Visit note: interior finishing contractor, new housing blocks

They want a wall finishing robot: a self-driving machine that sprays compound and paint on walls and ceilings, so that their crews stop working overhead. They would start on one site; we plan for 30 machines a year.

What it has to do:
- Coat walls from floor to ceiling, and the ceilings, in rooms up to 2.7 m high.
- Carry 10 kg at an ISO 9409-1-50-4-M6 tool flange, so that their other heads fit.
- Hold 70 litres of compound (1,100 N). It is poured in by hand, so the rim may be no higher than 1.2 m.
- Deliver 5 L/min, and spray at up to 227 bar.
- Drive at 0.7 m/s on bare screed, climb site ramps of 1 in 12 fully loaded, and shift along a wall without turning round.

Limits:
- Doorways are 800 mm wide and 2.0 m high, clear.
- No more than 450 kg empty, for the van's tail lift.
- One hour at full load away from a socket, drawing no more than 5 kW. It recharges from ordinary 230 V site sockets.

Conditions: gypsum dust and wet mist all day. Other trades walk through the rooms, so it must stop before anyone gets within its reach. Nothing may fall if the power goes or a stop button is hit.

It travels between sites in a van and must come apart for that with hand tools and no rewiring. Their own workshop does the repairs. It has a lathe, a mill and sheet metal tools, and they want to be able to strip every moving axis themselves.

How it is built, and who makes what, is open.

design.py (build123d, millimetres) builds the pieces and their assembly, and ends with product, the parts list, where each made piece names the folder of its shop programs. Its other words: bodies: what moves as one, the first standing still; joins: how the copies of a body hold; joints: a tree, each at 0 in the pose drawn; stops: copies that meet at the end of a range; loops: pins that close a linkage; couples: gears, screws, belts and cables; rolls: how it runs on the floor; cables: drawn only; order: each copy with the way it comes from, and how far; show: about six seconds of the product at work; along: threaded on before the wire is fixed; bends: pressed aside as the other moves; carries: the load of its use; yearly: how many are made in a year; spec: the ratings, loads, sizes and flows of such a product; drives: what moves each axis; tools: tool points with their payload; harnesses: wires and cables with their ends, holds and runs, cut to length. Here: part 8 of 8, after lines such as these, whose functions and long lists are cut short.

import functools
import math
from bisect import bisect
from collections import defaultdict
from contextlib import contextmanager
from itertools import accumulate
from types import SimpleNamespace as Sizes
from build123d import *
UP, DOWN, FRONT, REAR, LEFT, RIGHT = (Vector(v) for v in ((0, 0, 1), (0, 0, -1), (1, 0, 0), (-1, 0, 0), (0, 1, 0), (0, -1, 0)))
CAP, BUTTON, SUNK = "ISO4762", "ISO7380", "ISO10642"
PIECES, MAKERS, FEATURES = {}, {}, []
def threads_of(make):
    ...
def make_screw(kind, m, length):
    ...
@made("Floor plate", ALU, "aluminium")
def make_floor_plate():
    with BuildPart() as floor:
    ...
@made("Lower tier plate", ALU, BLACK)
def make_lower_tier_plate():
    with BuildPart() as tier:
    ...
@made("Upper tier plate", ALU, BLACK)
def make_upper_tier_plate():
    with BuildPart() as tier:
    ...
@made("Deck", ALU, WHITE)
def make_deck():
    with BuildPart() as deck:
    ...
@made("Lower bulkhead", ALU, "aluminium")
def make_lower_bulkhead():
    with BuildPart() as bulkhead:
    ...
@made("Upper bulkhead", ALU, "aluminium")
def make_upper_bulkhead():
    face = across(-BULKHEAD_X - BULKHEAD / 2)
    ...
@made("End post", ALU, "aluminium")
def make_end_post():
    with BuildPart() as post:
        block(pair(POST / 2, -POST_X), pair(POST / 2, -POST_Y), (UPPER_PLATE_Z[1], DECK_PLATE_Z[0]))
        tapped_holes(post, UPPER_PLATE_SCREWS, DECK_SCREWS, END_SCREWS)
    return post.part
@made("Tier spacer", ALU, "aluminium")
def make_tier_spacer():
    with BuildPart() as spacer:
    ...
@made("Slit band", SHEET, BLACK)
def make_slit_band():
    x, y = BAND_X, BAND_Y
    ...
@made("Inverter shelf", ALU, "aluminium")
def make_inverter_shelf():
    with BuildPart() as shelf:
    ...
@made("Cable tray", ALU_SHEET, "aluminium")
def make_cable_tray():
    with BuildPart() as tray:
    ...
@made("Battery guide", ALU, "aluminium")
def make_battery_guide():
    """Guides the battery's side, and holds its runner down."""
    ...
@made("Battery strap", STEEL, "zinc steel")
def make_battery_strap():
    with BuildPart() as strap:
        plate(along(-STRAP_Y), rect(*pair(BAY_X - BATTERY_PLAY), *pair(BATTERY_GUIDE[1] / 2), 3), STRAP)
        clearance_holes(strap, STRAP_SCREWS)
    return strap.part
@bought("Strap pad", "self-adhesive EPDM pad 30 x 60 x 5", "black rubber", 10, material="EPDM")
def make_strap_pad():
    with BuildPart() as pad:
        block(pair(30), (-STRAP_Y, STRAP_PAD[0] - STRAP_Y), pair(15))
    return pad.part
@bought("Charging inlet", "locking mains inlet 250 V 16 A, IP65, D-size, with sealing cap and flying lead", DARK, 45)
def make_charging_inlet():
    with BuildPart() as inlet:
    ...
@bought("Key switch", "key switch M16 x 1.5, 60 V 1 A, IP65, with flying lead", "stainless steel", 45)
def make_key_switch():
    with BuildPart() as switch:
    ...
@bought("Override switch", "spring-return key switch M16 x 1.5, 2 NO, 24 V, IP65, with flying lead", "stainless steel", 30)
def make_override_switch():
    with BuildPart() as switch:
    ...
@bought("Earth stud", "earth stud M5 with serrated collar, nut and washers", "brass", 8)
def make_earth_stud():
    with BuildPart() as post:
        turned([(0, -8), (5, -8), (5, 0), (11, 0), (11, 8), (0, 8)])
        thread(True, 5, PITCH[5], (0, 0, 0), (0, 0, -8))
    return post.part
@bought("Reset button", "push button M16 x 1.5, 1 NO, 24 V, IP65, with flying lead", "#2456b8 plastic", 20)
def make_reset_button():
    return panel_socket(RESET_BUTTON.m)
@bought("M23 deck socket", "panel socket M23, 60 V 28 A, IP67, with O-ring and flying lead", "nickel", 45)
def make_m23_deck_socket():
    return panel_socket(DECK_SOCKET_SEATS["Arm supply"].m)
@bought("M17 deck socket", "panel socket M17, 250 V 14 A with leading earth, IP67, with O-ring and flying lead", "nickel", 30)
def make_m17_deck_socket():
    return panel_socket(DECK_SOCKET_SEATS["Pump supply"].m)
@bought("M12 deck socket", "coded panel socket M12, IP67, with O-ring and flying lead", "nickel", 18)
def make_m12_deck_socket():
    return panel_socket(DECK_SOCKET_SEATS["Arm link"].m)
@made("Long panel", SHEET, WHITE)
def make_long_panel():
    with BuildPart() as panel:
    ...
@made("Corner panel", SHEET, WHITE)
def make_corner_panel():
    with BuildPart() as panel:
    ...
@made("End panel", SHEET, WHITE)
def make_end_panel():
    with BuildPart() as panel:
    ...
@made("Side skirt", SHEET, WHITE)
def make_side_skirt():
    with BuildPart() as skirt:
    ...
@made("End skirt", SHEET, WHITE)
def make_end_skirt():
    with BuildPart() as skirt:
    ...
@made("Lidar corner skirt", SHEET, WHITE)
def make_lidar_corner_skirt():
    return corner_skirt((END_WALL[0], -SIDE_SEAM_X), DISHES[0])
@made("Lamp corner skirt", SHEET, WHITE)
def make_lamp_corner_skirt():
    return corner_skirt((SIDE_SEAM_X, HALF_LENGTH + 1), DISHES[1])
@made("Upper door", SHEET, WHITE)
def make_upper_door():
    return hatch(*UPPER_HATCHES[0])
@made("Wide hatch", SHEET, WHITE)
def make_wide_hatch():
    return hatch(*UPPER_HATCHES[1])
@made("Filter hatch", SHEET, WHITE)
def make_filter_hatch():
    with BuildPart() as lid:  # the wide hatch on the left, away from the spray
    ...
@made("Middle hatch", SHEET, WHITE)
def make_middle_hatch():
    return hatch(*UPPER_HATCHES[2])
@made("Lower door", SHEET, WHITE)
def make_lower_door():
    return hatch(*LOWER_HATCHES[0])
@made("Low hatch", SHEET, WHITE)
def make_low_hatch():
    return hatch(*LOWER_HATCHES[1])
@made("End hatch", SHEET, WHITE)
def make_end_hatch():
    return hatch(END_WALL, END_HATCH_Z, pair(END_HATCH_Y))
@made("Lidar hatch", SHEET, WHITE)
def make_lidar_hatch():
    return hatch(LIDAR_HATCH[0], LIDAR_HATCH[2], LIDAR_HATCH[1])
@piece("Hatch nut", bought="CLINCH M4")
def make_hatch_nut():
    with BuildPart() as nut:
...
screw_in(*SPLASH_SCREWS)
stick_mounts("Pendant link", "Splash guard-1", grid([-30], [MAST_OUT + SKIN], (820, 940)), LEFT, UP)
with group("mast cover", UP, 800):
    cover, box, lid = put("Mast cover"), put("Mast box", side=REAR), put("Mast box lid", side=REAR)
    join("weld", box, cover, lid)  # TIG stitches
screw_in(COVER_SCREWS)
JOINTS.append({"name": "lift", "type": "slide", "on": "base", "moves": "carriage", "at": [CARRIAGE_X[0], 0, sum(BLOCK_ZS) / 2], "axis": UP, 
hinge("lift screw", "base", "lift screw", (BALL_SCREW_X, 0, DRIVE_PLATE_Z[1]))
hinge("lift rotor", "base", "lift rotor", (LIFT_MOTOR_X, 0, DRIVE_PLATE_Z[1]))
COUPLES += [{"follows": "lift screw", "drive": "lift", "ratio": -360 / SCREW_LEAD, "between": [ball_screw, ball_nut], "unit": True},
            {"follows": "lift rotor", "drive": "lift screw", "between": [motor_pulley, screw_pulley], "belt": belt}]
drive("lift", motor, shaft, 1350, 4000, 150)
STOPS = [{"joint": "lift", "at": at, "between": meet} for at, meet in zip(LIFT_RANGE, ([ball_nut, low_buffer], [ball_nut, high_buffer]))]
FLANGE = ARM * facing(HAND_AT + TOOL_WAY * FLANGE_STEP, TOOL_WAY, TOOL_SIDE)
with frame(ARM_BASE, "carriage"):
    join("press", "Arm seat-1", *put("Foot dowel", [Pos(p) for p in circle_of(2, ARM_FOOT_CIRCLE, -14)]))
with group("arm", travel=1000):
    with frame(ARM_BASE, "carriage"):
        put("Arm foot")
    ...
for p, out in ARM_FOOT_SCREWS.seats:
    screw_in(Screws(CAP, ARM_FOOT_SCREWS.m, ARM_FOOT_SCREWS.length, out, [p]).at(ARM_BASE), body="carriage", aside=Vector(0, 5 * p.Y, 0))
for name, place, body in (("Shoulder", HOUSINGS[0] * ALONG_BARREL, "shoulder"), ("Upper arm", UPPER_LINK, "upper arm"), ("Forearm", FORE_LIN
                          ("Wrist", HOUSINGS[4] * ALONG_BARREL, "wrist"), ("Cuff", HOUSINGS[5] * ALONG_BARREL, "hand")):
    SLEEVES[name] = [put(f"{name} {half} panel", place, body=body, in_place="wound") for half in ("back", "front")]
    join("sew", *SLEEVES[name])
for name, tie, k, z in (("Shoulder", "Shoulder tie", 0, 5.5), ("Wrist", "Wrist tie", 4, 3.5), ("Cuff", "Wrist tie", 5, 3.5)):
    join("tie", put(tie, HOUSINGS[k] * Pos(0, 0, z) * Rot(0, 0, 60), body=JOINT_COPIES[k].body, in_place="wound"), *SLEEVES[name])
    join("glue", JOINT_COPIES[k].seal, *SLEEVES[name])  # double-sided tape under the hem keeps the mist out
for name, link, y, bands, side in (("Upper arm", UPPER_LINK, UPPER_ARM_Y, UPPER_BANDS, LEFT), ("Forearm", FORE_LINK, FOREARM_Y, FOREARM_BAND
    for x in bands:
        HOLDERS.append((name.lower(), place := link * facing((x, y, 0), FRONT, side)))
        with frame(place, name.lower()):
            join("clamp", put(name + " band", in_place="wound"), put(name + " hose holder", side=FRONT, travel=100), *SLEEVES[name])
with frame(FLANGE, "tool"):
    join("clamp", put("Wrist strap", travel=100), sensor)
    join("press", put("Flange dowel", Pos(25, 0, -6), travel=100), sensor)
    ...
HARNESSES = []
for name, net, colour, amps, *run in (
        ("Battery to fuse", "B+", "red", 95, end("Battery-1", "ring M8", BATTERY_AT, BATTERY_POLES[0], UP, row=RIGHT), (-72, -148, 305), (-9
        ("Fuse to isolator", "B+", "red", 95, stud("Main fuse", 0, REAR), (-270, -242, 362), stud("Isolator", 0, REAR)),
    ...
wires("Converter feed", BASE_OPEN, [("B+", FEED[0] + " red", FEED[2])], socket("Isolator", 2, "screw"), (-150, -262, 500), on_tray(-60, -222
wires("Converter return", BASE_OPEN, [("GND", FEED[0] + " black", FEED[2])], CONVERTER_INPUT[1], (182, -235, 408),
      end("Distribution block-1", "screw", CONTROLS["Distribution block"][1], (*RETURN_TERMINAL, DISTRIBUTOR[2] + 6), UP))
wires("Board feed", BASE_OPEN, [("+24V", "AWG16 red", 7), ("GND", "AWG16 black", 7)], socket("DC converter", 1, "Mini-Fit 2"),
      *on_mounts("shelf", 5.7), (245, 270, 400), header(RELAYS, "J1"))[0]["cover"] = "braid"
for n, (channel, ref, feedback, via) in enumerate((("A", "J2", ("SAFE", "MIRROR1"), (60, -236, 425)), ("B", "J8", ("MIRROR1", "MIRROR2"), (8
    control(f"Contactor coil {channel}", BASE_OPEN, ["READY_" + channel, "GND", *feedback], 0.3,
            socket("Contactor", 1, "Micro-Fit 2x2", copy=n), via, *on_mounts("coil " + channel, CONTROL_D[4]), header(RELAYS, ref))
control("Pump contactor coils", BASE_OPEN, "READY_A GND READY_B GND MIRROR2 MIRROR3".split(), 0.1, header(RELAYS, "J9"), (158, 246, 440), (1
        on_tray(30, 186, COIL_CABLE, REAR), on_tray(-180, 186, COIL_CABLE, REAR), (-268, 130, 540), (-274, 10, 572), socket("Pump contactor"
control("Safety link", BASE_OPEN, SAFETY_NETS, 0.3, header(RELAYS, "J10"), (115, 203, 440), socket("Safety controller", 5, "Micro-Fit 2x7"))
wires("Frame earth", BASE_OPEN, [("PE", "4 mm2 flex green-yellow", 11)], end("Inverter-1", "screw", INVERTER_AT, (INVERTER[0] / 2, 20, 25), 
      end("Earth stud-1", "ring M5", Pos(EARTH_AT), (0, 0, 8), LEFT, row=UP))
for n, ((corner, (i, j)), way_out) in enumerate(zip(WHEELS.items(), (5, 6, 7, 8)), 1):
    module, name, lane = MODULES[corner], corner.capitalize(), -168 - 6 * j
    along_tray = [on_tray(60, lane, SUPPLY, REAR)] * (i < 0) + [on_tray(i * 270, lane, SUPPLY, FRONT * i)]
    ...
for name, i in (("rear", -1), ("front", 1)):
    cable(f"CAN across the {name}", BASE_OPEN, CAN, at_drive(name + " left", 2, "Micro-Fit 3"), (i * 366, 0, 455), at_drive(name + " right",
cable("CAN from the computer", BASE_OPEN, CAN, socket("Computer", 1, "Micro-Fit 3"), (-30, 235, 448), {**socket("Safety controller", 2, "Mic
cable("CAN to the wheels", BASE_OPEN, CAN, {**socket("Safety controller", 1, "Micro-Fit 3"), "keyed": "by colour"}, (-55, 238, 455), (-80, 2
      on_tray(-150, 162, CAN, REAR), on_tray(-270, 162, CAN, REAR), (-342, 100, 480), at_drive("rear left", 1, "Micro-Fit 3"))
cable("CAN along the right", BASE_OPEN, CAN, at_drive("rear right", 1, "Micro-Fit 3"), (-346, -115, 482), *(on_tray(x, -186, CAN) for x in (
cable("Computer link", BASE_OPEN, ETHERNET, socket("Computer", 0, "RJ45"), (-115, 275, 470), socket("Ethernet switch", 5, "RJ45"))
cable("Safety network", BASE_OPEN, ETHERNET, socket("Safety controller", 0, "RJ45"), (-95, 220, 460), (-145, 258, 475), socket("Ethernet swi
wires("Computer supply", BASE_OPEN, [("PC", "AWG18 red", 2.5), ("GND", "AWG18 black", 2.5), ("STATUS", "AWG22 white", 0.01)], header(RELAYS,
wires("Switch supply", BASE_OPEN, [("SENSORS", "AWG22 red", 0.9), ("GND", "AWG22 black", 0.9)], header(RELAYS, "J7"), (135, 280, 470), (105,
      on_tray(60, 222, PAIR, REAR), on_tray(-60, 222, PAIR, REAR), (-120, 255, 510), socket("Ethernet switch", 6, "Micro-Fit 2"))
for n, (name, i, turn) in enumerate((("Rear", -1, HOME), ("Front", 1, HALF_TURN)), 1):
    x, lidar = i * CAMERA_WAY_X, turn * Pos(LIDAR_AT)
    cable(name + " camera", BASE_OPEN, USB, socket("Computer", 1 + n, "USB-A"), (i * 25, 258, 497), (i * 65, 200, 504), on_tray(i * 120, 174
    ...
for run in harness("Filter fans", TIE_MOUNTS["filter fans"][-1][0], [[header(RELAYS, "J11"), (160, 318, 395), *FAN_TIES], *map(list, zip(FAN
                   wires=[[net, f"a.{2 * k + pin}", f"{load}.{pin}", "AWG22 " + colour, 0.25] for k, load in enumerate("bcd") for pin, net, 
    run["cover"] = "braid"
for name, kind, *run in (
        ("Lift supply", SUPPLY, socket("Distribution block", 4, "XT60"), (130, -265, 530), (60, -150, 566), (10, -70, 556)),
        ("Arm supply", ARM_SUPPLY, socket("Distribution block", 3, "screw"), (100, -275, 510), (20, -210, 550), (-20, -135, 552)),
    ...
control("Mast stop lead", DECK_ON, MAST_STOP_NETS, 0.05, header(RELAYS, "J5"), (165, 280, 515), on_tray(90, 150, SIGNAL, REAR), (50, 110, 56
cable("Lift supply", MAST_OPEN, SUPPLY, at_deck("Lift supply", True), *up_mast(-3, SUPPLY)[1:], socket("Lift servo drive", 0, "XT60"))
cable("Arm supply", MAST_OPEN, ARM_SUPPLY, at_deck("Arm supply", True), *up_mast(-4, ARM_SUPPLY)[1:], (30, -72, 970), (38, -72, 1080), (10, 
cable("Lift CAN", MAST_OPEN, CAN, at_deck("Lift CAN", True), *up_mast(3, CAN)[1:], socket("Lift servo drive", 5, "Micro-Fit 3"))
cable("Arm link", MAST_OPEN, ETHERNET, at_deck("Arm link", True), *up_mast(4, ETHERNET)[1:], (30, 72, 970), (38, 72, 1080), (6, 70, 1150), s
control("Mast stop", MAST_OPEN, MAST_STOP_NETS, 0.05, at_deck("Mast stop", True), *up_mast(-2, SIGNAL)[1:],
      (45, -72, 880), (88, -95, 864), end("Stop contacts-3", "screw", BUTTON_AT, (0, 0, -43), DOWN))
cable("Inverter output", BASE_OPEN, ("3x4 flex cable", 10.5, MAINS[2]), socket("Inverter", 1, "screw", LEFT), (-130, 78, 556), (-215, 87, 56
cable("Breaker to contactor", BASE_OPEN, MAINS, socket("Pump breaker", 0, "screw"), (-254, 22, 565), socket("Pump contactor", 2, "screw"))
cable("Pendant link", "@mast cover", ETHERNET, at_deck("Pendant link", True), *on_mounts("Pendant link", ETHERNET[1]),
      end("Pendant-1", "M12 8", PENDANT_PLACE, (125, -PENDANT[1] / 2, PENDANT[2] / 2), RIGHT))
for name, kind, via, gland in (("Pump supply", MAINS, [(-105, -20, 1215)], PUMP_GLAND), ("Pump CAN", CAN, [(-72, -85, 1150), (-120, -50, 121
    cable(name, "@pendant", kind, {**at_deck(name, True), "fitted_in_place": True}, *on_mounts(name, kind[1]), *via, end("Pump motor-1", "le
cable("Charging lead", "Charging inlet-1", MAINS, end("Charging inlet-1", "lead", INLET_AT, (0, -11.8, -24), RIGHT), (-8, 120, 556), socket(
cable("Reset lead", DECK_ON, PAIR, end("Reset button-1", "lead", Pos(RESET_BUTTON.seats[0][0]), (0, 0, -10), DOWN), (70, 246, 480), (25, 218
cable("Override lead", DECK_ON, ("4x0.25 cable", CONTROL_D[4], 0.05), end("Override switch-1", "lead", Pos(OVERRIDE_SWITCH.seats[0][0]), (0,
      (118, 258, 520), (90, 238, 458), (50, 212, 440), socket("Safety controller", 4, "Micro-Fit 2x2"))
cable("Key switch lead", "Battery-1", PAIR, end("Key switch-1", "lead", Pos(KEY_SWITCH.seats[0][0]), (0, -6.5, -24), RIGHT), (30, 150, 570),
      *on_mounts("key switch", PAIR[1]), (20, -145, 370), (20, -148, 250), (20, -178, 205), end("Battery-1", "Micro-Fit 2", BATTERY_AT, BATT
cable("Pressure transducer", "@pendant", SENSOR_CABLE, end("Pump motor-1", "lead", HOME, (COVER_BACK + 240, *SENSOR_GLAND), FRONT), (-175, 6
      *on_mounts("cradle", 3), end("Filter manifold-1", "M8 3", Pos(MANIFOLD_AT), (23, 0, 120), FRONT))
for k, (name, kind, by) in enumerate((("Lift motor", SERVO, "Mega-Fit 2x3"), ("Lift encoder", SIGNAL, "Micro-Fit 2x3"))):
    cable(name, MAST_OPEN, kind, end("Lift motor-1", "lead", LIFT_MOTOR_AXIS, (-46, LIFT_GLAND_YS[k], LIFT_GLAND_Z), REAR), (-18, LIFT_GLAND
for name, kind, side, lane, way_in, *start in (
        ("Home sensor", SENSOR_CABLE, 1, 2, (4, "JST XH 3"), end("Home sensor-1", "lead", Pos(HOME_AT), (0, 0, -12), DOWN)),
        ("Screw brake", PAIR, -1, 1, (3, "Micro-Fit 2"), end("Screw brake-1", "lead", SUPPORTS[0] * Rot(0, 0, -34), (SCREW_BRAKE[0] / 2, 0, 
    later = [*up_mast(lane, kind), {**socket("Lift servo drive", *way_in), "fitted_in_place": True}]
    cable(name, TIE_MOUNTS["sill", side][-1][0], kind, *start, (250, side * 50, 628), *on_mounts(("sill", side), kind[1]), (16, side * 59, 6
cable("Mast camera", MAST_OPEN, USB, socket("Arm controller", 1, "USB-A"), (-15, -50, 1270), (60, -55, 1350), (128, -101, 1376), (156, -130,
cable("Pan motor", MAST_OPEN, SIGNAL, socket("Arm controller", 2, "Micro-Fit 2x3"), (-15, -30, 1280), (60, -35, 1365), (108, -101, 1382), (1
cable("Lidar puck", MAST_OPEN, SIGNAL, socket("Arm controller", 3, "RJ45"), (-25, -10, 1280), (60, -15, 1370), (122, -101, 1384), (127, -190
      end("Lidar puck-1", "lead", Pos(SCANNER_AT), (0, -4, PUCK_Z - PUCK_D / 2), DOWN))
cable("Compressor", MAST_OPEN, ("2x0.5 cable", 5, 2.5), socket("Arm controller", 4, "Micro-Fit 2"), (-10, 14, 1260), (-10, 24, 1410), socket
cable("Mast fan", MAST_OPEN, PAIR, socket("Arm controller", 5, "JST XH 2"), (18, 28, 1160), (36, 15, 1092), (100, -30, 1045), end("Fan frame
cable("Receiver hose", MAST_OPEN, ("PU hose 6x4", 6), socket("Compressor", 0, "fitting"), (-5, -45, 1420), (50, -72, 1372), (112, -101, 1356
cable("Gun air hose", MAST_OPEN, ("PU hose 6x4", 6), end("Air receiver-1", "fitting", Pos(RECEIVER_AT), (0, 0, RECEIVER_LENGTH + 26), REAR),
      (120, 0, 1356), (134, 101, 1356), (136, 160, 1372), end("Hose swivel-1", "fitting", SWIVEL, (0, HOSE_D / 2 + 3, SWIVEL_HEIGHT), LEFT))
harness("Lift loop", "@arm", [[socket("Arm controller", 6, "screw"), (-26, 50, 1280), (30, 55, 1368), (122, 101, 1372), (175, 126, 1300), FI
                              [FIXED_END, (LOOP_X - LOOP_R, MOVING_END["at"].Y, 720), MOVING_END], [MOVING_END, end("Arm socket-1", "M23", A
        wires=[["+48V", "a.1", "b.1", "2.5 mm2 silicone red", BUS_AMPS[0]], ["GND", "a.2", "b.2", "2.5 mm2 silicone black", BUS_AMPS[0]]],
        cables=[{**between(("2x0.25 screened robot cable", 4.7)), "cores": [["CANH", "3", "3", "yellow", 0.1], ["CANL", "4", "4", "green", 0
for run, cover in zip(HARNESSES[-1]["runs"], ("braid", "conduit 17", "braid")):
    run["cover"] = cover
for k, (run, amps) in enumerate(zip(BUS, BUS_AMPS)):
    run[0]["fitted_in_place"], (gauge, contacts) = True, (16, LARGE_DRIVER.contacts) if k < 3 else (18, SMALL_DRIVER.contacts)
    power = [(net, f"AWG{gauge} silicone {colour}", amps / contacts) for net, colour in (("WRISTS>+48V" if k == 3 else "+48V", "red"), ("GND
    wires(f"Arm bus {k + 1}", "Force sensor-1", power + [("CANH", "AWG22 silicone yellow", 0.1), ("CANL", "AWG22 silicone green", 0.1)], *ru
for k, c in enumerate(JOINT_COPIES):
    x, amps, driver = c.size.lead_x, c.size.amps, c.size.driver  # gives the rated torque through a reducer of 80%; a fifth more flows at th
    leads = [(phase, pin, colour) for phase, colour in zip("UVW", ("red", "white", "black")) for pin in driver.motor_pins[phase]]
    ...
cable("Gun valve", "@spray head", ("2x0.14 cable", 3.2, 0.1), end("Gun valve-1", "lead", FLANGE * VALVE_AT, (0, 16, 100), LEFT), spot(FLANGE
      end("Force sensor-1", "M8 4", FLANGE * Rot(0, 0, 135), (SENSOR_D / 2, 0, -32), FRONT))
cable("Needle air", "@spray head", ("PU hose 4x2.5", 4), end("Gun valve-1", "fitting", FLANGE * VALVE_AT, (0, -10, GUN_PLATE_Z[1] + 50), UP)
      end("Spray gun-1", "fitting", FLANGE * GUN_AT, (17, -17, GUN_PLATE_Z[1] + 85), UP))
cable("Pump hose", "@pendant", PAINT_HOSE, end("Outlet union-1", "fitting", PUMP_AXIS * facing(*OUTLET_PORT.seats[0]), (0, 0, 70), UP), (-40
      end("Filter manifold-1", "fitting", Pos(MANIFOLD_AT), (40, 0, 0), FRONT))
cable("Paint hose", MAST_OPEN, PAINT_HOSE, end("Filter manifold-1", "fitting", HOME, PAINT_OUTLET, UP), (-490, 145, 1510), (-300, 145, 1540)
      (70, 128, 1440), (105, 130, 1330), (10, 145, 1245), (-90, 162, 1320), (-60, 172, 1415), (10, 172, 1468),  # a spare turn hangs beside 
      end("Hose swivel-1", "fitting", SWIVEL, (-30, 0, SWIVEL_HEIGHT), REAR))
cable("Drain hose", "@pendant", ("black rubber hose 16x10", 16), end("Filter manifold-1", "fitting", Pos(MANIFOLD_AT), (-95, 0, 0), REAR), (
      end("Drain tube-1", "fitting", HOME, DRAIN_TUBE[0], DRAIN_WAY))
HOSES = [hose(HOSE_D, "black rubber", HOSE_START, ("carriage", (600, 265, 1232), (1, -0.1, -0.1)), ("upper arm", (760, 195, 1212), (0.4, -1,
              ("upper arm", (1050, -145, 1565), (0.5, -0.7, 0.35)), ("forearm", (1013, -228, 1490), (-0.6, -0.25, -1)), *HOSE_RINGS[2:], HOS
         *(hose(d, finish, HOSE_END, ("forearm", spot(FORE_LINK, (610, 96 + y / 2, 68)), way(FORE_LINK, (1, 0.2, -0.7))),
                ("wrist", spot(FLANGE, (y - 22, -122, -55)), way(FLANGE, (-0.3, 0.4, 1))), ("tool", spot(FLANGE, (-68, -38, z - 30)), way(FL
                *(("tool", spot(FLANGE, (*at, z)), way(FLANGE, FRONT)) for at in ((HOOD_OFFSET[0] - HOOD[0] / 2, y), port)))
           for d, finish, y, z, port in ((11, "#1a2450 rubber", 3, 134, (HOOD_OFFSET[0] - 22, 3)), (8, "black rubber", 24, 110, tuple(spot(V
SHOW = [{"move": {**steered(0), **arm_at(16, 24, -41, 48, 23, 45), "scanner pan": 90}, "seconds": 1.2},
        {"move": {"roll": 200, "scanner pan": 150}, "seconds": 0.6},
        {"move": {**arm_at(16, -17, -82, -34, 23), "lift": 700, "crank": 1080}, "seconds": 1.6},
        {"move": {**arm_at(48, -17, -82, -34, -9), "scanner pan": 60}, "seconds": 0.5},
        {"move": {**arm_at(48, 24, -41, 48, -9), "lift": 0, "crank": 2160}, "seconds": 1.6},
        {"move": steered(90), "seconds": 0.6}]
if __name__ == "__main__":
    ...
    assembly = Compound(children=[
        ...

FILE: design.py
        *[place * make_small_rotor() for place in PLACES["Small rotor"]],  # Small rotor
        *[place * make_small_reducer_ring() for place in PLACES["Small reducer ring"]],  # Small reducer ring
        *[place * make_small_reducer_output() for place in PLACES["Small reducer output"]],  # Small reducer output
        *[place * make_small_wave_generator() for place in PLACES["Small wave generator"]],  # Small wave generator
        *[place * make_screw(CAP, 3, 35) for place in PLACES["Black cap screw M3x35"]],  # Black cap screw M3x35
        *[place * make_small_rotor_spacer() for place in PLACES["Small rotor spacer"]],  # Small rotor spacer
        PLACES["Long wrist hub"][0] * make_long_wrist_hub(),  # Long wrist hub-1
        *[place * make_small_cable_tube() for place in PLACES["Small cable tube"]],  # Small cable tube
        *[place * make_screw(CAP, 4, 12) for place in PLACES["Black cap screw M4x12"]],  # Black cap screw M4x12
        *[place * make_small_seal_ring() for place in PLACES["Small seal ring"]],  # Small seal ring
        *[place * make_small_wiper() for place in PLACES["Small wiper"]],  # Small wiper
        *[place * make_small_wave_spring() for place in PLACES["Small wave spring"]],  # Small wave spring
        *[place * make_joint_driver_board() for place in PLACES["Joint driver board"]],  # Joint driver board
        *[place * make_small_hub() for place in PLACES["Small hub"]],  # Small hub
        PLACES["Force sensor"][0] * make_force_sensor(),  # Force sensor-1
        *[place * make_large_cap() for place in PLACES["Large cap"]],  # Large cap
        *[place * make_screw(CAP, 3, 12) for place in PLACES["Cap screw M3x12"]],  # Cap screw M3x12
        PLACES["Medium cap"][0] * make_medium_cap(),  # Medium cap-1
        *[place * make_small_cap() for place in PLACES["Small cap"]],  # Small cap
        PLACES["Elbow cap"][0] * make_elbow_cap(),  # Elbow cap-1
        PLACES["Shoulder back panel"][0] * make_shoulder_back_panel(),  # Shoulder back panel-1
        PLACES["Shoulder front panel"][0] * make_shoulder_front_panel(),  # Shoulder front panel-1
        PLACES["Upper arm back panel"][0] * make_upper_arm_back_panel(),  # Upper arm back panel-1
        PLACES["Upper arm front panel"][0] * make_upper_arm_front_panel(),  # Upper arm front panel-1
        PLACES["Forearm back panel"][0] * make_forearm_back_panel(),  # Forearm back panel-1
        PLACES["Forearm front panel"][0] * make_forearm_front_panel(),  # Forearm front panel-1
        PLACES["Wrist back panel"][0] * make_wrist_back_panel(),  # Wrist back panel-1
        PLACES["Wrist front panel"][0] * make_wrist_front_panel(),  # Wrist front panel-1
        PLACES["Cuff back panel"][0] * make_cuff_back_panel(),  # Cuff back panel-1
        PLACES["Cuff front panel"][0] * make_cuff_front_panel(),  # Cuff front panel-1
        PLACES["Shoulder tie"][0] * make_shoulder_tie(),  # Shoulder tie-1
        *[place * make_wrist_tie() for place in PLACES["Wrist tie"]],  # Wrist tie
        *[place * make_upper_arm_band() for place in PLACES["Upper arm band"]],  # Upper arm band
        *[place * make_upper_arm_hose_holder() for place in PLACES["Upper arm hose holder"]],  # Upper arm hose holder
        *[place * make_forearm_band() for place in PLACES["Forearm band"]],  # Forearm band
        *[place * make_forearm_hose_holder() for place in PLACES["Forearm hose holder"]],  # Forearm hose holder
        PLACES["Wrist strap"][0] * make_wrist_strap(),  # Wrist strap-1
        PLACES["Flange dowel"][0] * make_flange_dowel(),  # Flange dowel-1
        PLACES["Changer plug"][0] * make_changer_plug(),  # Changer plug-1
        *[place * make_screw(SUNK, 6, 16) for place in PLACES["Countersunk screw M6x16"]],  # Countersunk screw M6x16
        PLACES["Gun plate"][0] * make_gun_plate(),  # Gun plate-1
        PLACES["Gun valve"][0] * make_gun_valve(),  # Gun valve-1
        PLACES["Changer socket"][0] * make_changer_socket(),  # Changer socket-1
        PLACES["Spray gun"][0] * make_spray_gun(),  # Spray gun-1
        PLACES["Gun hood"][0] * make_gun_hood(),  # Gun hood-1
        PLACES["Tip guard"][0] * make_tip_guard(),  # Tip guard-1
    ])

    for name, make in MAKERS.items():
        if threads := threads_of(make):
            PIECES[name]["threads"] = threads

product = {
    "name": "Wall finishing robot",
    "yearly": 30,
    "pieces": PIECES, "bodies": BODIES, "joins": JOINS, "joints": JOINTS, "stops": STOPS, "bends": BENDS, "loops": LOOPS, "couples": COUPLES, "drives": DRIVES,
    "tools": [{"on": "Force sensor-1", "at": FLANGE.position, "payload_kg": 10}],
    "order": ORDER, "harnesses": HARNESSES, "cables": HOSES,
    "rolls": {"along": FRONT, "wheels": TYRES},
    "show": SHOW,
    "carries": [{"on": ["Tank floor-1"], "newtons": 1100}],  # 70 litres of compound
    "spec": {"grams": 389000, "size": [None, 680, 1712], "volts": 51.2, "watts": 5000, "mates": [["Force sensor-1", "PCD 50"], ["Arm seat-1", "PCD 170"]],
             "loads": [{"in": "Pump cylinder-1", "bar": 227}]},
}
